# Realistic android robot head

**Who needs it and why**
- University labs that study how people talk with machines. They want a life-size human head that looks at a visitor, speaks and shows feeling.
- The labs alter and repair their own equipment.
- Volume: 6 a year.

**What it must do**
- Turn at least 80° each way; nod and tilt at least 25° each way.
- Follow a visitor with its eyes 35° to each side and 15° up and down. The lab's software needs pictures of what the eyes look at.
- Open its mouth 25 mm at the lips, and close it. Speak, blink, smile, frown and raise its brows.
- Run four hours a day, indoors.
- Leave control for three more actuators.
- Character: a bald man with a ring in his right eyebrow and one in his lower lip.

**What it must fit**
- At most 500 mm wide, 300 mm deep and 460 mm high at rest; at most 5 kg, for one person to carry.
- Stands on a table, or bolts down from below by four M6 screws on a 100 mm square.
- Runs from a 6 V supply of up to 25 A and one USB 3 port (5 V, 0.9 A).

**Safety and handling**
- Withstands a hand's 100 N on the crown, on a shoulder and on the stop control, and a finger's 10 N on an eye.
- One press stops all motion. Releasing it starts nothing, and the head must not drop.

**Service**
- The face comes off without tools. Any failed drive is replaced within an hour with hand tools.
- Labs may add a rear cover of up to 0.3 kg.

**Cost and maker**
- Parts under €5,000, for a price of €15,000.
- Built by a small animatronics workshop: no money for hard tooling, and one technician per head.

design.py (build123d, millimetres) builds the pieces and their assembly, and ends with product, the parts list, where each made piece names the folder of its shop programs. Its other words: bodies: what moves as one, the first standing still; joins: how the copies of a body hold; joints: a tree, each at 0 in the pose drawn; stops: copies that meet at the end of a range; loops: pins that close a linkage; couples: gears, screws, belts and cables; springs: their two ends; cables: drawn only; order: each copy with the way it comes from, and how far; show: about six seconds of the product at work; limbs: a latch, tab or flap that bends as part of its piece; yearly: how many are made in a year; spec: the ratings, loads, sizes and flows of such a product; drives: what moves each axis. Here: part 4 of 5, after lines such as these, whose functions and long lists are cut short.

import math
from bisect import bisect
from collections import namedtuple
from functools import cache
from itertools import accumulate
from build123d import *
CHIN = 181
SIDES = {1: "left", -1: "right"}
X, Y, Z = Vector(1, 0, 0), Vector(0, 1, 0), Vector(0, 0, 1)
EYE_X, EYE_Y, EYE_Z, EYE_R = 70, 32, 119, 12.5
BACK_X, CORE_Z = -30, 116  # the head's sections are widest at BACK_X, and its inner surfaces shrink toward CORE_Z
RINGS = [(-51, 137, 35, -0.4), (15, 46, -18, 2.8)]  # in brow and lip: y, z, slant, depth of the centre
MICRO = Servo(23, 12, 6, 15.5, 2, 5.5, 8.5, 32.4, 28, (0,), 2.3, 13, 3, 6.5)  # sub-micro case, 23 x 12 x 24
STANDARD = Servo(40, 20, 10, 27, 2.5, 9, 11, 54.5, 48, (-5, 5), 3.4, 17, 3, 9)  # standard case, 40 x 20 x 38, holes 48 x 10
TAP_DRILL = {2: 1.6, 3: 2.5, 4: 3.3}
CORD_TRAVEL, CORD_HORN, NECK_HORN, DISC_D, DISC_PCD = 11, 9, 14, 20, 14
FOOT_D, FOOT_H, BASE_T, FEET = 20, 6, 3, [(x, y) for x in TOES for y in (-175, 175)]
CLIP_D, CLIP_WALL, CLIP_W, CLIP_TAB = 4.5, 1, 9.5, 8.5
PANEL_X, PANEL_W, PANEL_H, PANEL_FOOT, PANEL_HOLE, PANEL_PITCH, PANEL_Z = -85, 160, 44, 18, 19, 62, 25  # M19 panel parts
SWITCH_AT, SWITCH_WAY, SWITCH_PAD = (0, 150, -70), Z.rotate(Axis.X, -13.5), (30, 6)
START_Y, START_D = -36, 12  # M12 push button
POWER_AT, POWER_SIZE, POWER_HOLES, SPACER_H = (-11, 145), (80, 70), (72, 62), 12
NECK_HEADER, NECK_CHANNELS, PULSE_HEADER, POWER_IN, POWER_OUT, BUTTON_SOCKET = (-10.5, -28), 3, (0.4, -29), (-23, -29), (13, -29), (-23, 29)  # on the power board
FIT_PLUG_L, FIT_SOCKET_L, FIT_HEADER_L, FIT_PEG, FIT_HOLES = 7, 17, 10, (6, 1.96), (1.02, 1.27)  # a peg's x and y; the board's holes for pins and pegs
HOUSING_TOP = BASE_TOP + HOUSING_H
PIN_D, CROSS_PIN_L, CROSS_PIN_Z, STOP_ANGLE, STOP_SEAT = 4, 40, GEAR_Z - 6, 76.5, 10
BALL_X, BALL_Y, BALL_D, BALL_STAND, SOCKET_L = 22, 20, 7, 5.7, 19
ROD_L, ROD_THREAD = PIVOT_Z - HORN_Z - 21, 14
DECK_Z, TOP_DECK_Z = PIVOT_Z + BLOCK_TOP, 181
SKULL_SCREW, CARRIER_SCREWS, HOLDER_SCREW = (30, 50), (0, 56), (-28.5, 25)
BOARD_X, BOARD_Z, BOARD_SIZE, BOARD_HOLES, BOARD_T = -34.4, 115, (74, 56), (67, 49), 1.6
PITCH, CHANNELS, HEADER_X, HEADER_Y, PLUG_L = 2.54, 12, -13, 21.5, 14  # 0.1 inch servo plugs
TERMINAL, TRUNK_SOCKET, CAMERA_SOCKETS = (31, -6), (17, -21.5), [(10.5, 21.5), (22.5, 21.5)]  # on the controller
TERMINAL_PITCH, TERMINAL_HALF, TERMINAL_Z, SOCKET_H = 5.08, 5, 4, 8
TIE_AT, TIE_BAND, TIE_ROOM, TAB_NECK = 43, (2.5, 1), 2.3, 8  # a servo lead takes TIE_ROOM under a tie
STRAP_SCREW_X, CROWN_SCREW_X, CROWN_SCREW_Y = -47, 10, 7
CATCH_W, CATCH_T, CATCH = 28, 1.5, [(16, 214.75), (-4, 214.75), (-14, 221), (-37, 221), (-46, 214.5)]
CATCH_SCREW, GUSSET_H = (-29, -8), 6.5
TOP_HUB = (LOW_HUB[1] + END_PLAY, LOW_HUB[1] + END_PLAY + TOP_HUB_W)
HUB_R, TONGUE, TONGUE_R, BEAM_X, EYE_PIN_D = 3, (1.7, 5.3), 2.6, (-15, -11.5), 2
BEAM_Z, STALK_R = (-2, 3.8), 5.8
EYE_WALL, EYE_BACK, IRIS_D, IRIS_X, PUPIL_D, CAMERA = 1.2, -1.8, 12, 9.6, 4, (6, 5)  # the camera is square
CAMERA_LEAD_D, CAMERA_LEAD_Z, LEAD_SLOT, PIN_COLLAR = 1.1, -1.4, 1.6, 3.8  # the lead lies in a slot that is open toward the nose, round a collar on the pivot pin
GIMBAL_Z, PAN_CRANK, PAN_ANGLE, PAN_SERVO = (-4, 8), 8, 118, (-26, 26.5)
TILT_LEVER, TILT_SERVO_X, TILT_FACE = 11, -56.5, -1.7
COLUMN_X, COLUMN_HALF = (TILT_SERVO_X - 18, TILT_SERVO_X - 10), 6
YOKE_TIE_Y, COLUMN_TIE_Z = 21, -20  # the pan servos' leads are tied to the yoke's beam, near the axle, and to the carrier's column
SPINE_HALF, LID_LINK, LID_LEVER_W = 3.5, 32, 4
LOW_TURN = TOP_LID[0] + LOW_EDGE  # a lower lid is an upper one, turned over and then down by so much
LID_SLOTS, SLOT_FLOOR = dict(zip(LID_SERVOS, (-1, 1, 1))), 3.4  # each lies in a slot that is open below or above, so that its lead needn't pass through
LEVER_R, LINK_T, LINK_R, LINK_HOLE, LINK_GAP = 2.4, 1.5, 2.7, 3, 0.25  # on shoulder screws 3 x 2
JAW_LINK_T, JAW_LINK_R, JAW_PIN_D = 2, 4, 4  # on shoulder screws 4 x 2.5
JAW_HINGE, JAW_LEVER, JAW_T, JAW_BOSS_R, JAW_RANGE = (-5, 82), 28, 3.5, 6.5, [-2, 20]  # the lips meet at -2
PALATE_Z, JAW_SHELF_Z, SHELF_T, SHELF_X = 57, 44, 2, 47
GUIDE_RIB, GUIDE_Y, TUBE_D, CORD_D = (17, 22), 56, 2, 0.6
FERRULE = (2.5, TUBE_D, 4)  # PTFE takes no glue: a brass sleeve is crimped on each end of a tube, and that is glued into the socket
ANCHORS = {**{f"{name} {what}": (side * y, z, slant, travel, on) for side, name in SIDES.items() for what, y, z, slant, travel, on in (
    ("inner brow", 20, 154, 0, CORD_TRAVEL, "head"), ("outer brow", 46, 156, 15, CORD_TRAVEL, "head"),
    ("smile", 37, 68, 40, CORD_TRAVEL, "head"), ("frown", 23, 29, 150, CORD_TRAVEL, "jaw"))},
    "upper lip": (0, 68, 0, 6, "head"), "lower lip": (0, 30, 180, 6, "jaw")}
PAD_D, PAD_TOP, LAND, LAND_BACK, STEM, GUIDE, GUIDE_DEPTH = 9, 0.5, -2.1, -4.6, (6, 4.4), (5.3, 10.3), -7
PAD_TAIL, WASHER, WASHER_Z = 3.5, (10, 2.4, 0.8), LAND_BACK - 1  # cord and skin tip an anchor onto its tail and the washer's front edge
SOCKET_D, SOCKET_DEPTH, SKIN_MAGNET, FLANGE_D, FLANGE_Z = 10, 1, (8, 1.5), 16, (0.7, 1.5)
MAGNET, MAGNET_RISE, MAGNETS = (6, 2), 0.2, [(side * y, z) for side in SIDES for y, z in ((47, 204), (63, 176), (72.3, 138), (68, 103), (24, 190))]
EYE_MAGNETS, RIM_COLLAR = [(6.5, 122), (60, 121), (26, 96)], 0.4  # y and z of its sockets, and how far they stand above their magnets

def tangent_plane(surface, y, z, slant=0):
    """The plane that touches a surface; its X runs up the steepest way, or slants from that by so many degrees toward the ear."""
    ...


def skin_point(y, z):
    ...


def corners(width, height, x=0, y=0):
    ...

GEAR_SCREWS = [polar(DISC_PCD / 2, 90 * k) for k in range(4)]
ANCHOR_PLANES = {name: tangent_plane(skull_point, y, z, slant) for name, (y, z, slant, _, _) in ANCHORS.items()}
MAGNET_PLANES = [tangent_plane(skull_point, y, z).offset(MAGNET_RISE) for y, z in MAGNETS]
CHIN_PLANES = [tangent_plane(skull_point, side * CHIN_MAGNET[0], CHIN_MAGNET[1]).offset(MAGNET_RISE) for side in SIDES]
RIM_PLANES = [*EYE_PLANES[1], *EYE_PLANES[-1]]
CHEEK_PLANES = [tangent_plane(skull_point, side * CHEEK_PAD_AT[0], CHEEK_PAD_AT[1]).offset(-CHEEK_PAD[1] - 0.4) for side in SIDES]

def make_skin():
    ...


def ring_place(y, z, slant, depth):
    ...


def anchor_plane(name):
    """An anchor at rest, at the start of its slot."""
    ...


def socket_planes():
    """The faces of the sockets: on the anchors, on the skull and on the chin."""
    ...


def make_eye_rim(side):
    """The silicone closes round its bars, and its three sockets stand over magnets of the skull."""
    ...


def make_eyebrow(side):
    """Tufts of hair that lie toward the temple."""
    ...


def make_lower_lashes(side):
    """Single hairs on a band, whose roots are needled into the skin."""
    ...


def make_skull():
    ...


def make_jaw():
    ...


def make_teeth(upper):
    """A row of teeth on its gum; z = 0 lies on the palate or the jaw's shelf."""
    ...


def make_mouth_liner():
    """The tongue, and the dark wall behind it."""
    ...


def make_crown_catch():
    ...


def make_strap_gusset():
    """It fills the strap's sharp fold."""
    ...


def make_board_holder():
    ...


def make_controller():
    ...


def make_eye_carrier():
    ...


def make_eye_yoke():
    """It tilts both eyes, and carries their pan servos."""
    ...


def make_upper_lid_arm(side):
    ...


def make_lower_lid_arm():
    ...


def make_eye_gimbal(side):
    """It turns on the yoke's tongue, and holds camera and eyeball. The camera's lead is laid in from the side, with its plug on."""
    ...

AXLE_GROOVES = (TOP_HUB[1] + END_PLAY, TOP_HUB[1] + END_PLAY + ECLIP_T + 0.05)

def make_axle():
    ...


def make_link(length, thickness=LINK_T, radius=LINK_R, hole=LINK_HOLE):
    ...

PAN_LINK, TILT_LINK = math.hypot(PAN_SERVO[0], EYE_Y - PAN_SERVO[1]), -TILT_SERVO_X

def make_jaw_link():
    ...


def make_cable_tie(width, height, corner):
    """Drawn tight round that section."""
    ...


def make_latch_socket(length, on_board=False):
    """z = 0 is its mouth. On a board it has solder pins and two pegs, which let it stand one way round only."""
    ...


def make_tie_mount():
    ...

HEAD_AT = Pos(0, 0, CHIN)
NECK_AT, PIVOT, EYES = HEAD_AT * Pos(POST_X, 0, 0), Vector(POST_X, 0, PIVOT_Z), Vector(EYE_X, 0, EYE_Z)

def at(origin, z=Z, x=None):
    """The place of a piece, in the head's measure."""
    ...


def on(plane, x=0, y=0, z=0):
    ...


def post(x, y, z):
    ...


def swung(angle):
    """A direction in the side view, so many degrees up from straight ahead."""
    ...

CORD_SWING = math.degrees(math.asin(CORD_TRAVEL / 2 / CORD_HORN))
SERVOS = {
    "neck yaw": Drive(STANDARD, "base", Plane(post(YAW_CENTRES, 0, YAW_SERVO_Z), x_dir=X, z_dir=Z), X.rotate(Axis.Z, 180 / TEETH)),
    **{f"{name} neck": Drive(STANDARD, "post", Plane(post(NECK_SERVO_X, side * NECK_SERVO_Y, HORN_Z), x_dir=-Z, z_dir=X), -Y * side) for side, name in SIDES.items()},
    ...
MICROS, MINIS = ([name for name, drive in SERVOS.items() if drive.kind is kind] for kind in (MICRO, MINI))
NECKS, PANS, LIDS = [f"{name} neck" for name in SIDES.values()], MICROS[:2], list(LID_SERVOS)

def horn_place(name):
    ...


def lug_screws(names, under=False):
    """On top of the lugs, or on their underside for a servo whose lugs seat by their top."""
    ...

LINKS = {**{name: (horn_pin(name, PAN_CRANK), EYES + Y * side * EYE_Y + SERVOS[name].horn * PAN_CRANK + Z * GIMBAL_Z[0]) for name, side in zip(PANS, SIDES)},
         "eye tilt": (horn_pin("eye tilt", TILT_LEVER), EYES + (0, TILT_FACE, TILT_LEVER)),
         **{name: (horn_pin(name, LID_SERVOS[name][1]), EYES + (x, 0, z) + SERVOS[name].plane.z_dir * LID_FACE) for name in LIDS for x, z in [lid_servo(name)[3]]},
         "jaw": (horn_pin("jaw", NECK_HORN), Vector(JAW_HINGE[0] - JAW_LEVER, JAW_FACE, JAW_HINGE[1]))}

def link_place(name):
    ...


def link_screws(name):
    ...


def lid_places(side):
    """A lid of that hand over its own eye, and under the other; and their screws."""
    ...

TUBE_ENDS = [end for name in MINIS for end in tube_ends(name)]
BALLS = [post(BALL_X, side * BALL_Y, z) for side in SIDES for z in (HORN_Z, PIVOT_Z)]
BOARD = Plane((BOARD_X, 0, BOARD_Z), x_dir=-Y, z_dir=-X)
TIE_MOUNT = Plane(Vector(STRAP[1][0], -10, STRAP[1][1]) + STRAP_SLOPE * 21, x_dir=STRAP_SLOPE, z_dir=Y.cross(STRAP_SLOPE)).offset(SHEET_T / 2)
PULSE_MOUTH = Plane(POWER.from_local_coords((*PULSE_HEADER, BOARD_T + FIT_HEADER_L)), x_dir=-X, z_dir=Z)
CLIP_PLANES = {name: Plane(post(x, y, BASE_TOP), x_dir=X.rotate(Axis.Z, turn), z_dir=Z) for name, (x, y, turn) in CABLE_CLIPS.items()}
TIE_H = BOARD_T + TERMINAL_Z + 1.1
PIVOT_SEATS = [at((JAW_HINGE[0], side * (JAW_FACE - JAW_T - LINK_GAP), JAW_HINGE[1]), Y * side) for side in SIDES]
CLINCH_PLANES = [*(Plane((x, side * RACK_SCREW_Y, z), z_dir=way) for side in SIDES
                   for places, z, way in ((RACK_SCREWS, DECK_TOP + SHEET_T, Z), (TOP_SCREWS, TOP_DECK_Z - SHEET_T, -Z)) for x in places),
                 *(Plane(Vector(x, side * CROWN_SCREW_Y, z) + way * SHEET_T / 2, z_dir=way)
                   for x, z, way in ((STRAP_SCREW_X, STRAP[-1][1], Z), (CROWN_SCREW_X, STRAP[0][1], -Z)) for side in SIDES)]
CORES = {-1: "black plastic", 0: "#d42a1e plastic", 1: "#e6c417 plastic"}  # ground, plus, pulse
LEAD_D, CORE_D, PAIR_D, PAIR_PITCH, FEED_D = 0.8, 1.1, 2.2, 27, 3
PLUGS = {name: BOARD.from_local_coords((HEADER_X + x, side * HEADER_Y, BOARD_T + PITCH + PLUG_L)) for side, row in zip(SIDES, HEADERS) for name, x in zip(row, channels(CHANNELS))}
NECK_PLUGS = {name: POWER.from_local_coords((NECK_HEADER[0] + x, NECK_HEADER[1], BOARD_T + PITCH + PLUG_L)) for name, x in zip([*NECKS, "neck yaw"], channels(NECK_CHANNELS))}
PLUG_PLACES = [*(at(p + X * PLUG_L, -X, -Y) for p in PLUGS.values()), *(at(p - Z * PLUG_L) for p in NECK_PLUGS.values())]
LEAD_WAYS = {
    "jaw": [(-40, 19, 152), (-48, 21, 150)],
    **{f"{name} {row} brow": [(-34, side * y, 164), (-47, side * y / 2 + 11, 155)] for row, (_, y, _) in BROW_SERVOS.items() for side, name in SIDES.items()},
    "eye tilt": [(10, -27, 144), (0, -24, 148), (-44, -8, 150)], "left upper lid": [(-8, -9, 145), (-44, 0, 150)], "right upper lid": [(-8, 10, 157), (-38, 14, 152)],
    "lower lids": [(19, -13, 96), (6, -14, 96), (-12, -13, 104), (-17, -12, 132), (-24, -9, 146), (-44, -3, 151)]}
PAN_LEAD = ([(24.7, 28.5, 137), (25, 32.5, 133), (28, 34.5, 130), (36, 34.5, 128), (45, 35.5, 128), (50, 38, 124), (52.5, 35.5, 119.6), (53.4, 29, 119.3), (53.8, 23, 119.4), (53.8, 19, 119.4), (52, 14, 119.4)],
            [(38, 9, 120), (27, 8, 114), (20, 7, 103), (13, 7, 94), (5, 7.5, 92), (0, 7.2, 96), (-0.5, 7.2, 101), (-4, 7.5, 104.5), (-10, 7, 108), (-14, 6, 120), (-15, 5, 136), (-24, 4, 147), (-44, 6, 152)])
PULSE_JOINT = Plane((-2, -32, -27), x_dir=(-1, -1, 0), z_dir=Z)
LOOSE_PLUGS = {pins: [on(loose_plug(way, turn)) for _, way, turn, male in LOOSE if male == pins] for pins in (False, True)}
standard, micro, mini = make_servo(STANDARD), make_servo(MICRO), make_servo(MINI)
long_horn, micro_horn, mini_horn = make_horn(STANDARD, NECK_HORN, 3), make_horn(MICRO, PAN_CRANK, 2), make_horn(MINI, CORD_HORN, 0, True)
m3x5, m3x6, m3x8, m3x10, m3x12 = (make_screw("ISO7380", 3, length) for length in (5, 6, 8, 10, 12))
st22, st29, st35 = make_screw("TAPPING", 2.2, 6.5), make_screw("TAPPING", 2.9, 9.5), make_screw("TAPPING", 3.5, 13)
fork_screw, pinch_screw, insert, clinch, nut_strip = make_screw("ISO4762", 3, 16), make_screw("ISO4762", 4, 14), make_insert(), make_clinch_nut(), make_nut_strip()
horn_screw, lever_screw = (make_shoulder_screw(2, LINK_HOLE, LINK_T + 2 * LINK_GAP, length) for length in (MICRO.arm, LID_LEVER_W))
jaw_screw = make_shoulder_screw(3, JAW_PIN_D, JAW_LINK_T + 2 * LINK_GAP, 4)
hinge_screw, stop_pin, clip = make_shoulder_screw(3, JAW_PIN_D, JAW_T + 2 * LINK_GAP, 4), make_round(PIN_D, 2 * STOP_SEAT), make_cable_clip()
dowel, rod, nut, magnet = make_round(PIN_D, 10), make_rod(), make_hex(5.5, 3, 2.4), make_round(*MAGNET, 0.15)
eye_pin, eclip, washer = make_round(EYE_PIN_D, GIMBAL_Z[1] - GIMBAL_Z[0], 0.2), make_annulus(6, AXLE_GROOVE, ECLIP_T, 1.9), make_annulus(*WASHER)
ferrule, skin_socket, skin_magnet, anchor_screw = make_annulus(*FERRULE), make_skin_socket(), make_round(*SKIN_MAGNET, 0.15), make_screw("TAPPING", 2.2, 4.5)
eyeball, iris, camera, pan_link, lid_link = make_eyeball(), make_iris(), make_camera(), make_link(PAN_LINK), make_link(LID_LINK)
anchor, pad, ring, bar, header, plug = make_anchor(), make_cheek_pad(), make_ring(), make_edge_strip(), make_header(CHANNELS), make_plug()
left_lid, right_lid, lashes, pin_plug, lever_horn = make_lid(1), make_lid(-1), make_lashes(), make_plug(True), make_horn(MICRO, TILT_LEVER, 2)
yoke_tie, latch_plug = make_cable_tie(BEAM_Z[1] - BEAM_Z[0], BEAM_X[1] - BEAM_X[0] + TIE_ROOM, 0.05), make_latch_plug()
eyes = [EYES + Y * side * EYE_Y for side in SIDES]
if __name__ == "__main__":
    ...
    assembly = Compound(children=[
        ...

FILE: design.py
        *[at((STRAP_SCREW_X, side * CROWN_SCREW_Y, TOP_DECK_Z), -Z) * m3x6 for side in SIDES],  # Strap screw
        HEAD_AT * make_crown_catch(),  # Crown catch-1
        at((*CATCH_SCREW, CATCH[2][1] + CATCH_T / 2)) * m3x5,  # Catch screw-1
        at((*CATCH_SCREW, CATCH[2][1] - CATCH_T / 2), -Z) * nut,  # Catch nut-1
        HEAD_AT * make_strap_gusset(),  # Strap gusset-1
        on(TIE_MOUNT) * make_tie_mount(),  # Tie mount-1
        HEAD_AT * make_board_holder(),  # Board holder-1
        *[at((HOLDER_SCREW[0], side * HOLDER_SCREW[1], DECK_Z), -Z) * st29 for side in SIDES],  # Holder screw
        on(BOARD) * make_controller(),  # Controller-1
        *[on(BOARD, x, y, BOARD_T) * st22 for x, y in corners(*BOARD_HOLES)],  # Controller screw
        *[on(BOARD, HEADER_X, side * HEADER_Y, BOARD_T) * header for side in SIDES],  # Servo header
        at(BOARD.from_local_coords((TIE_AT, TERMINAL[1], TIE_H / 2)), Y, -Z) * make_cable_tie(TAB_NECK, TIE_H, 0.05),  # Feed tie-1
        *[place * plug for place in PLUG_PLACES],  # Servo plug
        *[place * plug for place in LOOSE_PLUGS[False]],  # Loose plug
        *[place * pin_plug for place in LOOSE_PLUGS[True]],  # Pin plug
        *[on(plane) * latch_plug for plane in (PULSE_JOINT, PULSE_MOUTH)],  # Pulse plug
        on(PULSE_JOINT) * make_latch_socket(FIT_SOCKET_L),  # Pulse socket-1
        at(EYES) * make_eye_carrier(),  # Eye carrier-1
        *[at((x, 0, DECK_Z), -Z) * st29 for x in CARRIER_SCREWS],  # Carrier screw
        at(EYES, Y) * make_axle(),  # Eye axle-1
        *[at(EYES + Y * side * (AXLE_GROOVES[0] + 0.025), Y * side, X) * eclip for side in SIDES],  # Axle clip
        at(EYES) * make_eye_yoke(),  # Eye yoke-1
        at(eyes[0]) * make_eye_gimbal(1),  # Left gimbal-1
        at(eyes[1]) * make_eye_gimbal(-1),  # Right gimbal-1
        *[at(p + Z * GIMBAL_Z[0]) * eye_pin for p in eyes],  # Eye pin
        *[at(p) * camera for p in eyes],  # Camera
        *[at(p) * eyeball for p in eyes],  # Eyeball
        *[at(p) * iris for p in eyes],  # Iris
        at(EYES) * make_upper_lid_arm(1),  # Left lid arm-1
        at(EYES) * make_upper_lid_arm(-1),  # Right lid arm-1
        at(EYES) * make_lower_lid_arm(),  # Lower lid arm-1
        *[place * left_lid for place in lid_places(1)[0]],  # Left lid
        *[place * right_lid for place in lid_places(-1)[0]],  # Right lid
        *[place * st22 for side in SIDES for place in lid_places(side)[1]],  # Lid screw
        *[on(SERVOS[name].plane) * micro for name in MICROS],  # Eye servo
        *[horn_place(name) * micro_horn for name in PANS + LIDS[2:]],  # Short eye horn
        *[horn_place(name) * lever_horn for name in MICROS[2:5]],  # Long eye horn
        *[place * st22 for place in lug_screws(MICROS[:3], True) + lug_screws(LIDS)],  # Eye servo screw
        *[link_place(name) * pan_link for name in PANS],  # Pan link
        link_place("eye tilt") * make_link(TILT_LINK),  # Tilt link-1
        *[link_place(name) * lid_link for name in LIDS],  # Lid link
        *[link_screws(name)[0] * horn_screw for name in MICROS],  # Horn screw
        *[link_screws(name)[1] * lever_screw for name in MICROS],  # Lever screw
        *[at(EYES + ((sum(BEAM_X) - TIE_ROOM) / 2, side * YOKE_TIE_Y, sum(BEAM_Z) / 2), Y, -Z) * yoke_tie for side in SIDES],  # Yoke tie
        at(EYES + (sum(COLUMN_X) / 2, 0, COLUMN_TIE_Z), Z, Y) * make_cable_tie(2 * (COLUMN_HALF + TIE_ROOM), COLUMN_X[1] - COLUMN_X[0], 0.05),  # Column tie-1
        HEAD_AT * make_skull(),  # Skull-1
        *[at((SKULL_SCREW[0], side * SKULL_SCREW[1], DECK_Z), -Z) * st29 for side in SIDES],  # Skull screw
        *[at((CROWN_SCREW_X, side * CROWN_SCREW_Y, CATCH[0][1] + CATCH_T / 2 + 3)) * m3x8 for side in SIDES],  # Crown screw
        at((0, 0, PALATE_Z)) * make_teeth(True),  # Upper teeth-1
        HEAD_AT * make_jaw(),  # Jaw-1
        *[place * insert for place in [*PIVOT_SEATS, link_screws("jaw")[1]]],  # Jaw insert
        *[place * hinge_screw for place in PIVOT_SEATS],  # Jaw pivot
        link_place("jaw") * make_jaw_link(),  # Jaw link-1
        *[place * jaw_screw for place in link_screws("jaw")],  # Jaw link screw
        at((0, 0, JAW_SHELF_Z)) * make_teeth(False),  # Lower teeth-1
        at((0, 0, JAW_SHELF_Z)) * make_mouth_liner(),  # Mouth liner-1
        *[on(anchor_plane(name)) * anchor for name in MINIS],  # Skin anchor
        *[on(anchor_plane(name), z=WASHER_Z) * washer for name in MINIS],  # Anchor washer
        *[on(anchor_plane(name), z=WASHER_Z) * Rot(180, 0, 0) * anchor_screw for name in MINIS],  # Anchor screw
        *[on(anchor_plane(name), z=PAD_TOP + SOCKET_DEPTH - MAGNET[1]) * magnet for name in MINIS],  # Anchor magnet
        *[on(plane, z=SOCKET_DEPTH - MAGNET[1]) * magnet for plane in MAGNET_PLANES + RIM_PLANES],  # Skull magnet
        *[on(plane, z=SOCKET_DEPTH - MAGNET[1]) * magnet for plane in CHIN_PLANES],  # Jaw magnet
        *[on(plane) * ferrule for _, plane in TUBE_ENDS],  # Tube ferrule
        *[on(plane) * pad for plane in CHEEK_PLANES],  # Cheek pad
        HEAD_AT * make_skin(),  # Skin-1
        *[on(plane) * skin_socket for plane in socket_planes()],  # Skin socket
        HEAD_AT * make_eye_rim(1),  # Left eye rim-1
        HEAD_AT * make_eye_rim(-1),  # Right eye rim-1
        *[on(plane, z=SOCKET_DEPTH) * skin_magnet for plane in socket_planes() + RIM_PLANES],  # Skin magnet
        HEAD_AT * make_eyebrow(1),  # Left eyebrow-1
        HEAD_AT * make_eyebrow(-1),  # Right eyebrow-1
        *[at(p) * lashes for p in eyes],  # Lashes
        HEAD_AT * make_lower_lashes(1),  # Left lower lashes-1
        HEAD_AT * make_lower_lashes(-1),  # Right lower lashes-1
        *[HEAD_AT * ring_place(*place) * ring for place in RINGS],  # Piercing ring
    ])


# ---------------------------------------------------------------- the product
def world(point):
    return [round(v, 4) for v in Vector(point) + Z * CHIN]


def way(direction):
    return [round(v, 6) for v in Vector(direction).normalized()]


def copies(piece, *numbers):
    """copies("Pin", 4): Pin-1 to Pin-4; copies("Pin", 3, 4): Pin-3 and Pin-4."""
    return [f"{piece}-{k}" for k in range(numbers[0] if len(numbers) > 1 else 1, numbers[-1] + 1)]


def made(folder, material, finish, **more):
    return {"folder": folder, "material": material, "finish": finish, **more}


def thread(male, d, pitch, start, end):
    return {"male": male, "d": d, "pitch": pitch, "from": list(start), "to": list(end)}


def tapped(d, places, start, end):
    return [thread(False, d, round(d - TAP_DRILL[d], 1), (x, y, start), (x, y, end)) for x, y in places]


def put(*names, by=None, travel=40, **more):
    names = [n for name in names for n in ([name] if isinstance(name, str) else name)]
    return {"put": names, **({"from": way(by), "travel": travel} if by is not None else {}), **more}


def hinge(name, on_body, point, axis, span=None, moves=None, kind="hinge", **more):
    return {"name": name, "type": kind, "on": on_body, "moves": moves or name, "at": world(point), "axis": way(axis), **({"range": span} if span else {}), **more}


FLESH, BONE, BLACK, SATIN = "#dba58f plastic", "#d9d6bd plastic", "black plastic", "black paint"
AL, AL_SHEET = "aluminium 6061-T6", "aluminium 5052-H32"
STANDARD_SERVO = {"bought": "digital standard servo 6 V 2.5 A, 1.5 N m, 55 rpm, 200 deg travel, metal gears, soft start, overload cut-out"}
MINI_SERVO = {"bought": "mini servo 6 V 0.8 A, 0.35 N m, 62 rpm, 120 deg travel, metal gears"}
MICRO_SERVO = {"bought": "micro servo 6 V 0.4 A, 0.13 N m, 90 rpm, 120 deg travel, metal gears"}
BALL_LINK = {"bought": "ball link M3 with 7 mm ball stud, 35 deg"}
PANEL_THREAD = [thread(True, PANEL_HOLE, 1, (0, 0, 0), (0, 0, -12))]
PIECES = {
    # poured platinum-cure silicone of 30 Shore 00, with a modulus of 0.07 MPa
    "Skin": made("skin", "silicone", FLESH), "Skin socket": made("skin_socket", "PA12", BONE),
    "Left eye rim": made("left_eye_rim", "PA12", BONE), "Right eye rim": made("right_eye_rim", "PA12", BONE),
    "Skull": made("skull", "PA12", BONE), "Jaw": made("jaw", "PA12", BONE),
    "Left skull base": made("left_skull_base", "PA12", BONE), "Right skull base": made("right_skull_base", "PA12", BONE),
    "Upper teeth": made("upper_teeth", "resin", "white plastic"), "Lower teeth": made("lower_teeth", "resin", "white plastic"),
    "Mouth liner": made("mouth_liner", "PA12", "#2a0d0d plastic"), "Skin anchor": made("skin_anchor", "PA12", BONE),
    "Cheek pad": made("cheek_pad", "foam", "#d8c890 plastic"), "Piercing ring": made("piercing_ring", "stainless steel 316", "stainless steel"),
    "Eye carrier": made("eye_carrier", "PA12", "grey plastic"), "Eye yoke": made("eye_yoke", "PA12", "grey plastic"),
    "Left gimbal": made("left_gimbal", "PA12", "grey plastic"), "Right gimbal": made("right_gimbal", "PA12", "grey plastic"),
    "Eyeball": made("eyeball", "resin", "white plastic"), "Iris": made("iris", "resin", "#6b9cbf plastic"),
    "Left lid": made("left_lid", "PA12", FLESH), "Right lid": made("right_lid", "PA12", FLESH),
    **{f"{name} lid arm": made(f"{name.lower()}_lid_arm", "PA12", "grey plastic") for name in ("Left", "Right", "Lower")},
    "Eye axle": made("eye_axle", "stainless steel 303", "stainless steel"),
    "Pan link": made("pan_link", AL_SHEET, "aluminium"), "Tilt link": made("tilt_link", AL_SHEET, "aluminium"),
    "Lid link": made("lid_link", AL_SHEET, "aluminium"), "Jaw link": made("jaw_link", AL_SHEET, "aluminium"),
    "Lower deck": made("lower_deck", AL_SHEET, SATIN), "Top deck": made("top_deck", AL_SHEET, SATIN),
    "Left rack": made("left_rack", AL_SHEET, SATIN), "Right rack": made("right_rack", AL_SHEET, SATIN),
    "Crown strap": made("crown_strap", AL_SHEET, SATIN), "Crown catch": made("crown_catch", "stainless steel 304", "stainless steel"),
    "Edge strip": made("edge_strip", AL_SHEET, SATIN), "Board holder": made("board_holder", "PA12", "grey plastic"),
    "Nut strip": made("nut_strip", "mild steel S235", "zinc steel"), "Controller": made("controller", "FR4", "green plastic"), "Power board": made("power_board", "FR4", "green plastic"),
    "Interface board": made("interface_board", "FR4", "green plastic"), "Strap gusset": made("strap_gusset", "PA12", BONE),
    "Head block": made("head_block", AL, SATIN), "Cross": made("cross", "phosphor bronze", "bronze"), "Neck fork": made("neck_fork", AL, SATIN),
    "Spring pin": made("spring_pin", "stainless steel 303", "stainless steel"), "Balance spring": made("balance_spring", "spring steel", "blackened steel"),
    "Neck post": made("neck_post", AL, SATIN), "Servo clamp": made("servo_clamp", AL, "aluminium"),
    "Post gear": made("post_gear", "aluminium 7075-T6", "aluminium"), "Servo gear": made("servo_gear", "brass C360", "brass"),
    "Bearing housing": made("bearing_housing", AL, "aluminium"), "Bearing spacer": made("bearing_spacer", AL, "aluminium"), "Yaw plate": made("yaw_plate", AL_SHEET, "aluminium"),
    "Base plate": made("base_plate", "mild steel S235", "black paint"), "Rear panel": made("rear_panel", AL_SHEET, SATIN),
    "Shoulder form": made("shoulder_form", "PA12", "#101012 plastic"), "Back shell": made("back_shell", "PA12", "#101012 plastic"),
    **{f"{side} eyebrow": {"bought": f"hair for an eyebrow, needled into the skin, {side.lower()}", "material": "felt", "finish": "#1c1614 plastic", "grams": 0.3} for side in ("Left", "Right")},
    "Lashes": {"bought": "strip eyelash, 15 mm", "material": "felt", "finish": "#1c1614 plastic", "grams": 0.05},
    **{f"{side} lower lashes": {"bought": f"hair for the lower lashes, needled into the skin, {side.lower()}", "material": "felt", "finish": "#1c1614 plastic", "grams": 0.01} for side in ("Left", "Right")},
    **{name: {**STANDARD_SERVO, "finish": BLACK, "grams": 55} for name in ("Yaw servo", "Neck servo", "Jaw servo")},
    "Yaw servo disc": {**STANDARD_SERVO, "finish": "aluminium", "material": AL, "grams": 5, "threads": tapped(3, GEAR_SCREWS, STANDARD.face, STANDARD.face - 4)},
    **{name: {**unit, "finish": "aluminium", "material": AL, "grams": grams, "threads": tapped(d, [(reach, 0)], kind.face, kind.face - kind.arm)}
       for name, unit, kind, d, reach, grams in (("Neck horn", STANDARD_SERVO, STANDARD, 3, NECK_HORN, 4), ("Jaw horn", STANDARD_SERVO, STANDARD, 3, NECK_HORN, 4),
                                                 ("Short eye horn", MICRO_SERVO, MICRO, 2, PAN_CRANK, 1), ("Long eye horn", MICRO_SERVO, MICRO, 2, TILT_LEVER, 1))},
    "Skin servo": {**MINI_SERVO, "finish": BLACK, "grams": 20},
    "Cord horn": {**MINI_SERVO, "finish": "white plastic", "material": "PA6-GF30", "grams": 1},
    "Eye servo": {**MICRO_SERVO, "finish": BLACK, "grams": 9.5},
    "Ball stud": {**BALL_LINK, "finish": "stainless steel", "material": "stainless steel 303", "grams": 2, "threads": [thread(True, 3, 0.5, (0, 0, -BALL_STAND), (0, 0, -BALL_STAND - 5))]},
    "Ball socket": {**BALL_LINK, "finish": BLACK, "material": "PA6-GF30", "grams": 0.6, "threads": [thread(False, 3, 0.5, (SOCKET_L, 0, 0), (SOCKET_L - 10, 0, 0))]},
    "Pushrod": {"bought": f"plain pushrod 3 x {ROD_L}, threaded M3 x {ROD_THREAD} at both ends", "finish": "stainless steel", "material": "stainless steel 304", "grams": 6.3,
                "threads": [thread(True, 3, 0.5, (0, 0, end), (0, 0, end + inward * ROD_THREAD)) for end, inward in ((0, -1), (-ROD_L, 1))]},
    "Camera": {"bought": "USB camera module 6 x 6 mm, 5 V 0.1 A, with lead and JST PH plug", "finish": BLACK, "grams": 1},
    "Loudspeaker": {"bought": "loudspeaker 50 mm, 8 ohm 3 W", "finish": BLACK, "grams": 55},
    "Supply socket": {"bought": "round panel socket M19, 2 poles, 25 A, keyed", "finish": "chrome", "grams": 22, "threads": PANEL_THREAD},
    "Data socket": {"bought": "round panel socket M19, 12 poles, keyed", "finish": "chrome", "grams": 22, "threads": PANEL_THREAD},
    "Stop switch": {"bought": "latching mushroom stop switch 19 mm, normally closed, 24 V 3 A", "finish": "#c0281e plastic", "grams": 35, "threads": PANEL_THREAD},
    "Panel nut": {"bought": "panel nut M19x1", "finish": "chrome", "grams": 3, "threads": [thread(False, PANEL_HOLE, 1, (0, 0, 0), (0, 0, 3))]},
    "Start button": {"bought": "momentary push button 12 mm, normally open, 24 V 2 A", "finish": "#2e8b3d plastic", "grams": 8, "threads": [thread(True, START_D, 0.75, (0, 0, 0), (0, 0, -12))]},
    "Button nut": {"bought": "panel nut M12x0.75", "finish": "chrome", "grams": 1, "threads": [thread(False, START_D, 0.75, (0, 0, 0), (0, 0, 2.5))]},
    "Board spacer": {"bought": f"hexagon spacer M3x{SPACER_H}", "finish": "brass", "grams": 2, "threads": tapped(3, [(0, 0)], 0, SPACER_H)},
    "Servo header": {"bought": f"pin header 3 x {CHANNELS}, 2.54 mm, 3 A a pin", "finish": BLACK, "grams": 3},
    "Neck header": {"bought": f"pin header 3 x {NECK_CHANNELS}, 2.54 mm, 3 A a pin", "finish": BLACK, "grams": 1},
    "Pin plug": {"bought": "servo plug with 3 pins, 2.54 mm", "finish": BLACK, "grams": 0.5},
    # a servo plug has no key and serves one servo; plus is its middle pole, so that one turned round does no harm
    **{name: {"bought": "servo plug, 3 poles, 2.54 mm", "finish": BLACK, "grams": 0.4} for name in ("Servo plug", "Loose plug")},
    **{name: {"bought": f"keyed latching {kind}, 3 poles, 3 mm, 5 A, Molex Micro-Fit {number}", "finish": BLACK, "material": "PA6", "grams": 0.8}
       for name, kind, number in (("Pulse plug", "plug", "43645-0300"), ("Pulse socket", "in-line socket", "43640-0301"), ("Pulse header", "board header", "43650-0315"))},
    "Cable clip": {"bought": "nylon P-clip for a cable of 4.5, hole 3.4", "finish": BLACK, "material": "PA6", "grams": 0.6},
    "Cable bush": {"bought": "nylon cable bush 8 x 5.6 x 9", "finish": BLACK, "material": "PA6", "grams": 0.3},
    **{name: {"bought": "cable tie 2.5 x 100, cut short", "finish": BLACK, "material": "PA6", "grams": 0.1} for name in ("Trunk tie", "Feed tie", "Yoke tie", "Column tie")},
    "Tie mount": {"bought": "self-adhesive cable tie mount 10 x 10", "finish": "white plastic", "material": "PA6", "grams": 0.3},
    **{name: {"bought": f"low-head shoulder screw {shoulder} x {high:g}, M{d} x {length}, with locking patch", "finish": "stainless steel", "grams": grams,
              "threads": [thread(True, d, round(d - TAP_DRILL[d], 1), (0, 0, 0), (0, 0, -length))]}
       for name, shoulder, high, d, length, grams in (
           ("Horn screw", LINK_HOLE, LINK_T + 2 * LINK_GAP, 2, MICRO.arm, 0.3), ("Lever screw", LINK_HOLE, LINK_T + 2 * LINK_GAP, 2, LID_LEVER_W, 0.3),
           ("Jaw link screw", JAW_PIN_D, JAW_LINK_T + 2 * LINK_GAP, 3, 4, 0.9), ("Jaw pivot", JAW_PIN_D, JAW_T + 2 * LINK_GAP, 3, 4, 1))},
    "Stop pin": {"bought": f"hardened dowel pin ISO 8734 4 x {2 * STOP_SEAT}", "finish": "steel", "material": "bearing steel 100Cr6", "grams": 2},
    "Gear pin": {"bought": f"light slotted spring pin ISO 13337 4 x {CROSS_PIN_L}, 4.4 when free", "finish": "blackened steel", "material": "spring steel", "grams": 1.7},
    "Eye pin": {"bought": "grooved pin ISO 8745 2 x 12", "finish": "stainless steel", "material": "stainless steel 303", "grams": 0.3},
    "Anchor washer": {"bought": "wide washer 2.4 x 10 x 0.8", "finish": "stainless steel", "grams": 0.5},
    "Tube ferrule": {"bought": "brass crimp sleeve 2.5 x 4, for a tube of 2", "finish": "brass", "material": "brass C260", "grams": 0.06},
    "Circlip": {"bought": "circlip DIN 471 20 x 1.2", "finish": "blackened steel", "grams": 1.3, "flexible": True},
    # the ball studs and the screws of servos, gear and fork go in with thread locker, which isn't drawn
    **{name: {"bought": standard} for standard, names in {
        "BEARING 6804": ("Bearing outer ring", "Bearing inner ring"), f"FOOT {FOOT_D}x{FOOT_H}": ("Foot",), "DIN6799 2.3": ("Axle clip", "Spring clip"),
        "MAGNET 6x2": ("Skull magnet", "Jaw magnet", "Anchor magnet"), "MAGNET 8x1.5": ("Skin magnet",), "ISO2338 4x10": ("Pitch pin", "Roll pin"),
        "CLINCH M3": ("Clinch nut",), "STANDOFF M6x8": ("Bench standoff",), "INSERT M3x4": ("Form insert", "Jaw insert"),
        "ISO7045 M2x4": ("Skin servo screw",), "ISO4032 M3": ("Lock nut", "Catch nut"), "ISO4762 M3x16": ("Fork screw",), "ISO4762 M4x14": ("Pinch screw",),
        "ISO7380 M3x5": ("Panel screw", "Clip screw", "Catch screw"), "ISO7380 M3x6": ("Speaker screw", "Power board screw", "Interface screw", "Yaw servo screw", "Top deck screw", "Strap screw"),
        "ISO7380 M3x8": ("Spacer screw", "Neck servo screw", "Jaw servo screw", "Shell screw", "Crown screw"), "ISO7380 M3x10": ("Gear screw",), "ISO7380 M3x12": ("Rack screw",),
        "ISO7380 M4x8": ("Deck screw",), "ISO7380 M4x10": ("Housing screw", "Yaw plate screw"),
        "TAPPING 2.2x4.5": ("Anchor screw",), "TAPPING 2.2x6.5": ("Lid screw", "Edge strip screw", "Controller screw", "Eye servo screw"),
        "TAPPING 2.9x9.5": ("Holder screw", "Carrier screw", "Skull screw"), "TAPPING 3.5x13": ("Form screw",)}.items() for name in names}}

CASES = {"neck yaw": "Yaw servo-1", "jaw": "Jaw servo-1", **dict(zip(NECKS, copies("Neck servo", 2))), **dict(zip(MICROS, copies("Eye servo", 6))),
         **dict(zip(MINIS, copies("Skin servo", 10)))}
HORNS = {"neck yaw": "Yaw servo disc-1", "jaw": "Jaw horn-1", **dict(zip(NECKS, copies("Neck horn", 2))),
         **dict(zip(PANS + LIDS[2:], copies("Short eye horn", 3))), **dict(zip(MICROS[2:5], copies("Long eye horn", 3))),
         **dict(zip(MINIS, copies("Cord horn", 10)))}
FLAT_LINKS = dict(zip(LINKS, [*copies("Pan link", 2), "Tilt link-1", *copies("Lid link", 3), "Jaw link-1"]))
LINK_PINS = {**{name: [f"Horn screw-{k + 1}", f"Lever screw-{k + 1}"] for k, name in enumerate(MICROS)}, "jaw": copies("Jaw link screw", 2)}
LUG_SCREWS = {**{name: copies("Eye servo screw", 2 * k + 1, 2 * k + 2) for k, name in enumerate(MICROS)},
              **{name: copies("Skin servo screw", 2 * k + 1, 2 * k + 2) for k, name in enumerate(MINIS)},
              **{name: copies("Neck servo screw", 4 * k + 1, 4 * k + 4) for k, name in enumerate(NECKS)},
              "jaw": copies("Jaw servo screw", 4), "neck yaw": copies("Yaw servo screw", 4)}
ANCHOR_PARTS = {name: [f"{piece}-{k + 1}" for piece in ("Skin anchor", "Anchor washer", "Anchor screw", "Anchor magnet", "Skin socket", "Skin magnet")] for k, name in enumerate(MINIS)}
EYE_PARTS = {name: [f"{name.split()[0].title()} gimbal-1", *(f"{piece}-{k + 1}" for piece in ("Eye pin", "Camera", "Eyeball", "Iris"))] for k, name in enumerate(PANS)}
LID_PARTS = dict(zip(LIDS, (["Left lid arm-1", "Left lid-1", "Lid screw-1"], ["Right lid arm-1", "Right lid-1", "Lid screw-3"],
                            ["Lower lid arm-1", "Left lid-2", "Right lid-2", "Lid screw-2", "Lid screw-4"])))
RODS = {name: [f"Pushrod-{k + 1}", *(c for piece in ("Ball socket", "Lock nut") for c in copies(piece, 2 * k + 1, 2 * k + 2))] for k, name in enumerate(NECKS)}
HAIR = ["Left eyebrow-1", "Right eyebrow-1", "Left lower lashes-1", "Right lower lashes-1"]
PLUG_COPIES, HANGING = copies("Servo plug", len(PLUG_PLACES)), copies("Loose plug", len(LOOSE_PLUGS[False])) + copies("Pin plug", len(LOOSE_PLUGS[True]))
MAGNET_COUNT = len(MAGNETS)
# each of the skin's fixings: socket, its magnet, the magnet that stands in it, and what that is glued into
FIXINGS = [(f"Skin socket-{k + 1}", f"Skin magnet-{k + 1}", *pair) for k, pair in enumerate([
    *zip(copies("Anchor magnet", len(MINIS)), copies("Skin anchor", len(MINIS))),
    *((magnet, "Skull-1") for magnet in copies("Skull magnet", MAGNET_COUNT)), *((magnet, "Jaw-1") for magnet in copies("Jaw magnet", 2))])]
EYE_RIMS = [f"{name.title()} eye rim-1" for name in SIDES.values()]
RIM_FIXINGS = [(EYE_RIMS[k // len(EYE_MAGNETS)], f"Skin magnet-{len(FIXINGS) + k + 1}", f"Skull magnet-{MAGNET_COUNT + k + 1}", "Skull-1") for k in range(len(RIM_PLANES))]


def carried(body):
    """The servo cases on a body, with their screws."""
    return [copy for name, drive in SERVOS.items() if drive.body == body for copy in (CASES[name], *LUG_SCREWS[name])]


def ferrules(body):
    return {f"Tube ferrule-{k + 1}": plane for k, (owner, plane) in enumerate(TUBE_ENDS) if owner == body}

BODIES = {
    "base": ["Base plate-1"],
    "post": ["Neck post-1", "Circlip-1", "Post gear-1", "Gear pin-1", "Neck fork-1", "Spring pin-1", *copies("Spring clip", 2), *carried("post"),
             *(c for piece in ("Bearing inner ring", "Servo clamp", "Pinch screw", "Fork screw", "Pitch pin") for c in copies(piece, 2))],
    "cross": ["Cross-1"],
    "head": [*(f"{piece}-1" for piece in ("Head block", "Lower deck", "Left rack", "Right rack", "Left skull base", "Right skull base", "Top deck", "Crown strap",
                                          "Crown catch", "Tie mount", "Board holder", "Controller", "Eye carrier", "Eye axle", "Skull", "Upper teeth", "Skin",
                                          "Catch screw", "Catch nut", "Strap gusset", "Trunk tie", "Feed tie", "Column tie")),
             *(c for piece, count in {"Roll pin": 2, "Deck screw": 4, "Rack screw": 4, "Edge strip": 2, "Edge strip screw": 4, "Top deck screw": 4, "Strap screw": 2,
                                      "Clinch nut": len(CLINCH_PLANES), "Nut strip": 2, "Jaw insert": 2, "Holder screw": 2, "Controller screw": 4, "Servo header": 2, "Servo plug": len(PLUGS),
                                      "Carrier screw": 2, "Axle clip": 2, "Skull screw": 2, "Crown screw": 2, "Jaw pivot": 2, "Skull magnet": MAGNET_COUNT,
                                      "Cheek pad": 2, "Piercing ring": 2}.items() for c in copies(piece, count)),
             "Spring pin-2", "Ball stud-2", "Ball stud-4", *HAIR, *carried("head"), *(copy for fixing in FIXINGS[len(MINIS):] for copy in fixing[:2]),
             *EYE_RIMS, *(copy for fixing in RIM_FIXINGS for copy in fixing[1:3]), *copies("Spring clip", 3, 4), *ferrules("head"),
             *HANGING],  # these dangle on their leads, and lie down on the shoulder when the head tilts
    "jaw": ["Jaw-1", "Lower teeth-1", "Mouth liner-1", *copies("Jaw magnet", 2), "Jaw insert-3", LINK_PINS["jaw"][1], *ferrules("jaw")],
    "eye tilt": ["Eye yoke-1", LINK_PINS["eye tilt"][1], *carried("eye tilt"), *copies("Yoke tie", 2)],
    **{name: [*EYE_PARTS[name], LINK_PINS[name][1]] for name in PANS},
    **{name: [*LID_PARTS[name], LINK_PINS[name][1], *copies("Lashes", 2)[k:k + 1]] for k, name in enumerate(LIDS)},
    **{f"{name} horn": [HORNS[name], LINK_PINS[name][0]] for name in LINKS},
    **{f"{name} link": [FLAT_LINKS[name]] for name in LINKS},
    "neck yaw horn": ["Yaw servo disc-1", "Servo gear-1", *copies("Gear screw", 4)],
    **{f"{name} horn": [HORNS[name], f"Ball stud-{2 * k + 1}"] for k, name in enumerate(NECKS)},
    **{f"{name} rod": RODS[name] for name in NECKS},
    **{f"{name} horn": [HORNS[name]] for name in MINIS}, **ANCHOR_PARTS}


def cord_ratio(name):
    """Degrees of the horn for a millimetre of cord; it pulls by swinging back."""
    drive = SERVOS[name]
    return math.copysign(2 * CORD_SWING / CORD_TRAVEL, -drive.plane.z_dir.cross(drive.horn).X)


JOINTS = [
    hinge("neck yaw", "base", post(0, 0, HOUSING_TOP), Z, [-90, 90], "post"),
    # each of the next two has its whole range while the other is at 0; the controller keeps their sum within 30
    hinge("neck pitch", "post", PIVOT, Y, [-30, 30], "cross"),
    hinge("neck roll", "cross", PIVOT, X, [-30, 30], "head"),
    # it keeps the sum of jaw and pitch within 30 too, where the skin under the chin reaches the pushrods, and within 25 with the chin over a shoulder
    hinge("jaw", "head", (JAW_HINGE[0], 0, JAW_HINGE[1]), Y, JAW_RANGE),
    # the cameras see through 22 each way, and the neck's pitch adds 30; beyond that the pupils go under the lids, as a person's do, for a downcast or rolled eye
    hinge("eye tilt", "head", EYES, Y, [-40, 40]),
    *[hinge(name, "eye tilt", EYES + Y * side * EYE_Y, Z, [-45, 45]) for name, side in zip(PANS, SIDES)],
    # the lids follow the gaze as far as their creases; the controller keeps the sum of upper and lower within 30, where they meet
    *[hinge(name, "head", EYES + Y * side * TOP_HUB[1], Y, [-18, 30]) for name, side in zip(LIDS, SIDES)],
    hinge("lower lids", "head", EYES, -Y, [-12, 15]),
    *[hinge(name, ANCHORS[name][4], anchor_plane(name).origin, anchor_plane(name).x_dir, [0, ANCHORS[name][3]], kind="slide") for name in MINIS],
    *[hinge(f"{name} horn", drive.body, drive.plane.origin, drive.plane.z_dir, name in MINIS and sorted([0, cord_ratio(name) * ANCHORS[name][3]]))
      for name, drive in SERVOS.items()],
    *[hinge(f"{name} link", f"{name} horn", pins[0], SERVOS[name].plane.z_dir) for name, pins in LINKS.items()],
    *[hinge(f"{name} rod", f"{name} horn", ball, Z, kind="ball") for name, ball in zip(NECKS, BALLS[::2])]]


def drive(joint, servo, rated, peak, speed, **more):
    return {"joint": joint, "by": [CASES[servo], HORNS[servo]], "rated": rated, "peak": peak, "speed": speed, "brake": False, **more}


def fit_servo(name, *path, screws=None):
    """A servo goes into its window along its shaft, unless another path is given."""
    axis = SERVOS[name].plane.z_dir
    return [put(CASES[name], HORNS[name], path=[list(move) for move in path or [axis * 40]]), put(LUG_SCREWS[name], by=screws or axis, travel=8)]


def fit_link(name, pins=slice(2)):
    axis = SERVOS[name].plane.z_dir
    return [put(FLAT_LINKS[name], by=axis, travel=15), put(LINK_PINS[name][pins], by=axis, travel=15)]


def fit_anchor(name):
    """In the jaw, the washer slides up along the slot, under the shelf."""
    (anchor, washer, screw, magnet, *_), plane, (*_, travel, body) = ANCHOR_PARTS[name], ANCHOR_PLANES[name], ANCHORS[name]
    slide = [list(plane.x_dir * (travel - 1))] if body == "jaw" else []
    return [put(anchor, by=plane.z_dir, travel=12), put(washer, path=[*slide, list(plane.z_dir * -12)]), put(screw, by=-plane.z_dir, travel=36 if slide else 12),
            put(magnet, by=plane.z_dir, travel=12)]


def fit_anchors(body):
    return [step for name in MINIS if ANCHORS[name][4] == body for step in fit_anchor(name)]


def fit_ferrules(body):
    """Each comes from the middle of the head, and slides into its socket."""
    steps = []
    for ferrule, plane in ferrules(body).items():
        inward = Vector(BACK_X, 0, CORE_Z) - plane.origin
        inward -= plane.z_dir * inward.dot(plane.z_dir)
        steps.append(put(ferrule, path=[list(plane.z_dir * (FERRULE[2] + 0.3)), list(inward.normalized() * 15), list(-X * 100)]))
    return steps


def seat(piece, planes):
    return [put(f"{piece}-{k + 1}", by=plane.z_dir, travel=8) for k, plane in enumerate(planes)]


def group(name, *steps):
    return {"group": name, "steps": [s for step in steps for s in (step if isinstance(step, list) else [step])]}


CLINCHING = seat("Clinch nut", CLINCH_PLANES)
# the back shell goes on last, and comes off alone; the skin peels off its magnets, and skull and jaw come off forward, for eye unit and face servos
ORDER = [
    group("spindle", put("Neck post-1"), put("Bearing inner ring-2", "Bearing outer ring-2", by=-Z, travel=45), put("Bearing spacer-1", by=-Z),
          put("Bearing inner ring-1", "Bearing outer ring-1", by=-Z, travel=20), put("Circlip-1", by=-Z, travel=10)),
    group("yaw drive", put("Yaw plate-1"), fit_servo("neck yaw", -Z * 40, screws=-Z), put("Servo gear-1", by=Z, travel=15),
          put(copies("Gear screw", 4), by=Z, travel=15)),
    group("panel", put("Rear panel-1"), put("Supply socket-1", "Data socket-1", "Start button-1", by=-X), put(copies("Panel nut", 2), "Button nut-1", by=X)),
    group("housing", put("Bearing housing-1"), put(copies("Stop pin", 2), by=Z, travel=15)),
    put("Base plate-1"), put(copies("Bench standoff", 4), by=Z, travel=15), put("@housing", by=Z), put(copies("Housing screw", 4), by=-Z, travel=15), put("@spindle", by=Z, travel=45),
    put("@yaw drive", by=Z, travel=220), put(copies("Yaw plate screw", 4), by=Z, travel=15), put("Post gear-1", by=Z, travel=180), put("Gear pin-1", by=-X, travel=45),
    put("Servo clamp-2", by=Z, travel=170), put("Servo clamp-1", by=Z, travel=120), *[step for name in NECKS for step in fit_servo(name)],
    put(copies("Pinch screw", 2), by=Y, travel=20),
    group("fork", put("Neck fork-1"), put("Spring pin-1", by=Y)), put("@fork", by=Z, travel=20), put(copies("Fork screw", 2), by=Z),
    group("block", put("Head block-1"), put("Spring pin-2", by=Y), put("Cross-1", by=-Z, travel=20), put("Roll pin-1", by=X, travel=15), put("Roll pin-2", by=-X, travel=30)),
    put("@block", by=Z, travel=25), put("Pitch pin-1", by=Y, travel=20), put("Pitch pin-2", by=-Y, travel=20),
    *[step for k, name in enumerate(NECKS) for step in (
        group(f"{name} rod", put(RODS[name][0]), put(RODS[name][3], by=-Z, travel=15), put(RODS[name][4], by=Z, travel=15),
              put(RODS[name][1], f"Ball stud-{2 * k + 1}", by=-Z, travel=15), put(RODS[name][2], f"Ball stud-{2 * k + 2}", by=Z, travel=15)),
        put(f"@{name} rod", by=X, travel=30))],
    put("Balance spring-1", by=Y, travel=20), put("Balance spring-2", by=-Y, travel=20), put(copies("Spring clip", 4), by=-X, travel=8),
    put("@panel", by=Z, travel=50), put(copies("Panel screw", 2), by=Z, travel=10), put("Loudspeaker-1", by=Z), put(copies("Speaker screw", 4), by=Z, travel=10),
    put(copies("Board spacer", 8), by=Z, travel=15), put(copies("Spacer screw", 8), by=-Z, travel=15), group("power board", put("Power board-1"), put("Neck header-1", "Pulse header-1", by=Z, travel=10)),
    put("@power board", by=Z), put(copies("Power board screw", 4), by=Z, travel=10), *[put(plug, by=Z, travel=15) for plug in [*PLUG_COPIES[len(PLUGS):], "Pulse plug-2"]],
    put("Interface board-1", by=Z), put(copies("Interface screw", 4), by=Z, travel=10), put(copies("Cable clip", 3), by=Z, travel=10), put(copies("Clip screw", 3), by=Z, travel=10),
    group("form", put("Shoulder form-1"), put(copies("Form insert", 4), by=-X, travel=10), put("Cable bush-1", by=-Z, travel=12),
          put("Stop switch-1", by=SWITCH_WAY), put("Panel nut-3", by=-SWITCH_WAY)),
    put("@form", by=X, travel=130), put(copies("Form screw", 4), by=-Z, travel=20), put(copies("Foot", 4), by=-Z, travel=10),
    group("yoke", put("Eye yoke-1"), *[fit_servo(name, Y * -5 * side, Z * 30, screws=Z) for name, side in zip(PANS, SIDES)]),
    *[group(name, put(parts[0]), put(parts[2], by=X, travel=15)) for name, parts in EYE_PARTS.items()],
    group("eye unit", put("Eye carrier-1"), fit_servo("eye tilt", -Y * 40, screws=-Y),
          *[fit_servo(name, Z * opens * 13, SERVOS[name].plane.z_dir * 40) + fit_link(name, slice(1)) for name, opens in LID_SLOTS.items()],
          put("@yoke", path=[[0, 0, 6], [70, 0, 0]]), put("Tilt link-1", by=X, travel=70), put(LINK_PINS["eye tilt"], by=Y, travel=15),
          [put(parts[0], by=X, travel=20) for parts in LID_PARTS.values()],
          put("Eye axle-1", by=Y, travel=50), put(copies("Axle clip", 2), by=-X, travel=8),
          [put(LINK_PINS[name][1], by=SERVOS[name].plane.z_dir, travel=15) for name in LIDS],
          put([f"@{name}" for name in PANS], by=X, travel=25), put(copies("Eye pin", 2), by=-Z, travel=20), *[fit_link(name) for name in PANS],
          put(copies("Eyeball", 2), by=X, travel=20), put(copies("Iris", 2), by=X, travel=10),
          [put(pair, by=swung(angle), travel=20) for k, angle in ((1, 0), (2, LOW_TURN))
           for pair in ([f"Left lid-{k}", f"Right lid-{k}"], [f"Lid screw-{k}", f"Lid screw-{k + 2}"])],
          put(copies("Yoke tie", 2), "Column tie-1", in_place="tied")),
    group("left rack", put("Left rack-1"), CLINCHING[:4], fit_servo("jaw")[0], put(copies("Nut strip", 2), by=-Y, travel=8), fit_servo("jaw")[1], *map(fit_servo, MINIS[4:7])),
    group("right rack", put("Right rack-1"), CLINCHING[4:8], *map(fit_servo, MINIS[7:])),
    *[group(f"{name} skull base", put(f"{name.title()} skull base-1"), put(f"Jaw insert-{k + 1}", by=Y * (1 - 2 * k), travel=8), put(f"Edge strip-{k + 1}", by=-Z, travel=10),
            put(copies("Edge strip screw", 2 * k + 1, 2 * k + 2), by=-Z, travel=10)) for k, name in enumerate(SIDES.values())],
    group("deck", put("Lower deck-1"), put("Board holder-1", by=Z), put(copies("Holder screw", 2), by=-Z, travel=15)),
    put("@deck", by=Z), put(copies("Deck screw", 4), by=Z, travel=80), put("@left rack", by=Y), put("@right rack", by=-Y),
    put("@left skull base", "@right skull base", by=-Z, travel=15), put(copies("Rack screw", 4), by=-Z, travel=50),
    put("@eye unit", path=[[0, 0, 2], [90, 0, 0]]), put(copies("Carrier screw", 2), by=-Z, travel=15),
    group("top", put("Top deck-1"), *[fit_servo(name) for name in MINIS[:4]]), put("@top", by=Z), put(copies("Top deck screw", 4), by=Z, travel=25),
    group("strap", put("Crown strap-1"), CLINCHING[8:], put("Strap gusset-1", by=-Y)), put("@strap", by=-X, travel=90), put(copies("Strap screw", 2), by=-Z, travel=10),
    put("Tie mount-1", by=TIE_MOUNT.z_dir, travel=10), group("catch", put("Crown catch-1"), put("Catch screw-1", by=Z, travel=10), put("Catch nut-1", by=-Z, travel=10)), put("@catch", by=Z, travel=15),
    group("controller", put("Controller-1"), put(copies("Servo header", 2), by=-X, travel=10)), put("@controller", by=-X), put(copies("Controller screw", 4), by=-X, travel=15),
    *[put(plug, by=-X, travel=15) for plug in PLUG_COPIES[:len(PLUGS)]],
    group("skull", put("Skull-1"), fit_anchors("head"), put("Upper teeth-1", by=-Z, travel=10), fit_ferrules("head"),
          seat("Skull magnet", MAGNET_PLANES + RIM_PLANES), seat("Cheek pad", CHEEK_PLANES)),
    put("@skull", path=[[0, 0, 2], [120, 0, 0]]), put(copies("Skull screw", 2), by=-Z, travel=15), put(copies("Crown screw", 2), by=Z, travel=15),
    group("jaw", put("Jaw-1"), put("Jaw insert-3", by=Y, travel=8), fit_anchors("jaw"), fit_ferrules("jaw"), seat("Jaw magnet", CHIN_PLANES),
          put("Lower teeth-1", by=Z, travel=12), put("Mouth liner-1", by=Z, travel=15)),
    put("@jaw", path=[[0, 0, -20], [130, 0, 0]]), put("Jaw pivot-1", by=Y, travel=15), put("Jaw pivot-2", by=-Y, travel=15), *fit_link("jaw"),
    group("skin", put([fixing[0] for fixing in FIXINGS], EYE_RIMS), seat("Skin magnet", socket_planes() + RIM_PLANES), put("Skin-1", in_place="poured")),
    put("@skin", by=X, travel=130), put(HAIR, copies("Lashes", 2), by=X, travel=30),
    *[put(f"Piercing ring-{k + 1}", by=tangent_plane(skin_point, *ring[:3]).z_dir, travel=10) for k, ring in enumerate(RINGS)],
    *[put(plug, by=-Y) for plug in HANGING], put("Pulse socket-1", by=Z, travel=15), put("Pulse plug-1", by=Z, travel=10), put("Trunk tie-1", "Feed tie-1", in_place="tied"),
    put("Back shell-1", by=-X, travel=90), put(copies("Shell screw", 4), by=-X, travel=45)]

JOINS = [
    *[[foot, "Base plate-1", "glue"] for foot in copies("Foot", 4)], *[[pin, "Bearing housing-1", "press"] for pin in copies("Stop pin", 2)],
    *[[ring, "Neck post-1", "press"] for ring in copies("Bearing inner ring", 2)],  # a push fit, between shoulder and circlip
    ["Cable bush-1", "Shoulder form-1", "glue"], ["Feed tie-1", "Controller-1", "tie"], *[[standoff, "Base plate-1", "press"] for standoff in copies("Bench standoff", 4)],
    *[[nut, ("Left rack-1", "Right rack-1", "Crown strap-1")[k // 4], "press"] for k, nut in enumerate(copies("Clinch nut", len(CLINCH_PLANES)))],
    # the knurled inserts are melted in
    *[[insert, "Shoulder form-1", "press"] for insert in copies("Form insert", 4)],
    *[[insert, owner, "press"] for insert, owner in zip(copies("Jaw insert", 3), ("Left skull base-1", "Right skull base-1", "Jaw-1"))],
    ["Gear pin-1", "Post gear-1", "press"], ["Gear pin-1", "Neck post-1", "press"], *[[clamp, "Neck post-1", "clamp"] for clamp in copies("Servo clamp", 2)],
    *[[pin, "Neck fork-1", "press"] for pin in (*copies("Pitch pin", 2), "Spring pin-1")], *[[pin, "Head block-1", "press"] for pin in (*copies("Roll pin", 2), "Spring pin-2")],
    *[join for gimbal, pin, camera, ball, iris in EYE_PARTS.values() for join in ([pin, gimbal, "press"], [camera, gimbal, "glue"], [ball, gimbal, "glue"], [iris, ball, "glue"])],
    ["Upper teeth-1", "Skull-1", "glue"], ["Lower teeth-1", "Jaw-1", "glue"], ["Mouth liner-1", "Jaw-1", "glue"], ["Tie mount-1", "Crown strap-1", "glue"], ["Strap gusset-1", "Crown strap-1", "glue"],
    ["Eye axle-1", "Eye carrier-1", "press"], ["Neck header-1", "Power board-1", "solder"], ["Pulse header-1", "Power board-1", "solder"],
    *[[tie, "Eye yoke-1", "tie"] for tie in copies("Yoke tie", 2)], ["Column tie-1", "Eye carrier-1", "tie"], ["Trunk tie-1", "Right skull base-1", "tie"],
    ["Pulse plug-1", "Pulse socket-1", "snap"], ["Pulse plug-2", "Pulse header-1", "snap"],
    # the servo plugs are held by their contact springs, and pull off by hand
    *[[plug, [*copies("Servo header", 2), "Neck header-1"][k // CHANNELS], "press"] for k, plug in enumerate(PLUG_COPIES)],
    *[[header, "Controller-1", "solder"] for header in copies("Servo header", 2)], *[[pad, "Skull-1", "glue"] for pad in copies("Cheek pad", 2)],
    *[join for socket, outer, inner, owner in FIXINGS + RIM_FIXINGS for join in ([inner, owner, "glue"], [outer, socket, "glue"])],
    *[[outer, inner, "magnet"] for _, outer, inner, owner in FIXINGS + RIM_FIXINGS if owner != "Jaw-1"],
    *[[rim, "Skin-1", "overmould"] for rim in EYE_RIMS], *[[ferrule, owner, "glue"] for body, owner in (("head", "Skull-1"), ("jaw", "Jaw-1")) for ferrule in ferrules(body)],
    *[[fixing[0], "Skin-1", "overmould"] for fixing in FIXINGS[len(MINIS):]],  # the anchors' sockets are cast in too, and move with their anchors
    *[[lashes, lid, "glue"] for lashes, lid in zip(copies("Lashes", 2), ("Left lid-1", "Right lid-1"))],
    # the hairs are needled in one by one, and the rings pushed through the skin, which closes round them
    *[[copy, "Skin-1", "press"] for copy in HAIR + copies("Piercing ring", 2)]]


def cable(d, finish, *runs):
    """Each run is a body and points on it; at each point the cable heads from the one before to the one after."""
    stations = [(body, Vector(p)) for body, points in runs for p in points]
    steps = [(b - a).normalized() / (b - a).length for (_, a), (_, b) in zip(stations, stations[1:])]
    ways = [steps[0], *(a + b for a, b in zip(steps, steps[1:])), steps[-1]]
    return {"d": d, "finish": finish, "through": [[body, world(p), way(heading)] for (body, p), heading in zip(stations, ways)]}


def mirrored(points, side):
    return [(x, side * y, z) for x, y, z in points]


def lead_start(name):
    """A servo's lead leaves the end of its case, near the bottom."""
    kind, _, plane, _ = SERVOS[name]
    far = plane.x_dir.X < 0.5 or "neck" in name
    end, out = (kind.length - kind.shaft, 1) if far else (-kind.shaft, -1)
    return [plane.from_local_coords((end + out * reach, 0, 3 - kind.below)) for reach in (0, 1.5)]


def into(plug, way_in, start):
    """An arch from that point into the back of a plug."""
    across = Vector(start) - plug
    across -= way_in * across.dot(way_in)
    return [plug - way_in * 8 + across.normalized() * min(across.length / 2, 7), plug - way_in * 1.5, plug]


def flat_lead(name, across, *runs):
    """Three cores side by side, which fan out across the plug at their end."""
    stations, offsets = [(body, Vector(p)) for body, points in runs for p in points], []
    d = CORE_D if SERVOS[name].kind is STANDARD else LEAD_D
    for (_, _, heading), pitch in zip(cable(d, "", *runs)["through"][::-1], [PITCH, 2.3, 1.2, *[d] * len(stations)]):
        across = (across - Vector(heading) * across.dot(Vector(heading))).normalized()
        offsets.insert(0, across * pitch)
    return [cable(d, finish, *[(body, [p + offset * k]) for (body, p), offset in zip(stations, offsets)]) for k, finish in CORES.items()]


def servo_lead(name):
    start = lead_start(name)
    side, z = math.copysign(1, start[0].Y), start[0].Z
    between = LEAD_WAYS.get(name) or mirrored([(-28, 32, z), (-31, 38, z), (-37, 39.5, z), (-52, 41, z)], side)
    if name in PANS:
        start, between = [start[0], start[1] - Z * 0.6, *mirrored(PAN_LEAD[0], side)], mirrored(PAN_LEAD[1], side)
    return flat_lead(name, Z * (BOARD_Z - PLUGS[name].Z), (SERVOS[name].body, start), ("head", [*between, *into(PLUGS[name], X, between[-1])]))


def clipped(name):
    """In and out of a clip on the base plate."""
    return [CLIP_PLANES[name].from_local_coords((0, y * CLIP_W, CLIP_D / 2 + CLIP_WALL)) for y in (-0.8, -0.4, 0.4, 0.8)]


RISE = post(-15, 97, -150)  # from the clip up to the neck header


def neck_lead(name):
    """Those of the servos on the post hang in loops behind it, which take up the yaw."""
    if name not in NECKS:
        way_round = [post(86, 9, -165), post(74, 44, -152), post(24, 84, -144), post(-6, 101, -137)]
        return flat_lead(name, Y, ("base", [*lead_start(name), *way_round, *into(NECK_PLUGS[name], -Z, way_round[-1])]))
    k = NECKS.index(name)
    loop = [[(-46, 14, -116), (-62, 10, -119), (-70, 26, -125)], [(-46, -32, -116), (-64, -30, -119), (-73, -12, -122), (-73, 24, -126)]][k]
    down = [post(-62 - k, 42, -139), post(-50, 48 + k, -164), post(-27, 58 + k, -168)]
    clip = [p - X * k * LEAD_D for p in [*clipped("neck leads"), RISE]]
    return flat_lead(name, Y, ("post", [*lead_start(name), post(-31, 27 - 54 * k, -111)]), ("base", [*(post(*p) for p in loop), *down, *clip, *into(NECK_PLUGS[name], -Z, RISE)]))


def camera_lead(name, side, socket):
    in_gimbal = [EYES + (x, side * (EYE_Y - y), CAMERA_LEAD_Z) for x, y in ((IRIS_X - CAMERA[1], 0), (2.6, 1.2), (0.5, 2.7), (-4.4, 3.6))]
    end, slack = BOARD.from_local_coords((*socket, BOARD_T + SOCKET_H)), [(44, 15, 111), (26, 15, 107), (0, 16, 102), (-15, 17, 114), (-17, 15, 134)]
    top = (-38, end.Y + 2, 148)
    return cable(CAMERA_LEAD_D, "black rubber", (name, in_gimbal), ("eye tilt", mirrored([(57, 26, 117), (52, 24, 116)], side)),
                 ("head", [*mirrored(slack, side), (-25, side * 7 - 6, 146), top, end + (-7, 1, 6), end - X * 1.5, end]))


def cord_clamp(name, y=0):
    return anchor_plane(name).from_local_coords((2.3, y, WASHER_Z - CORD_D / 2))
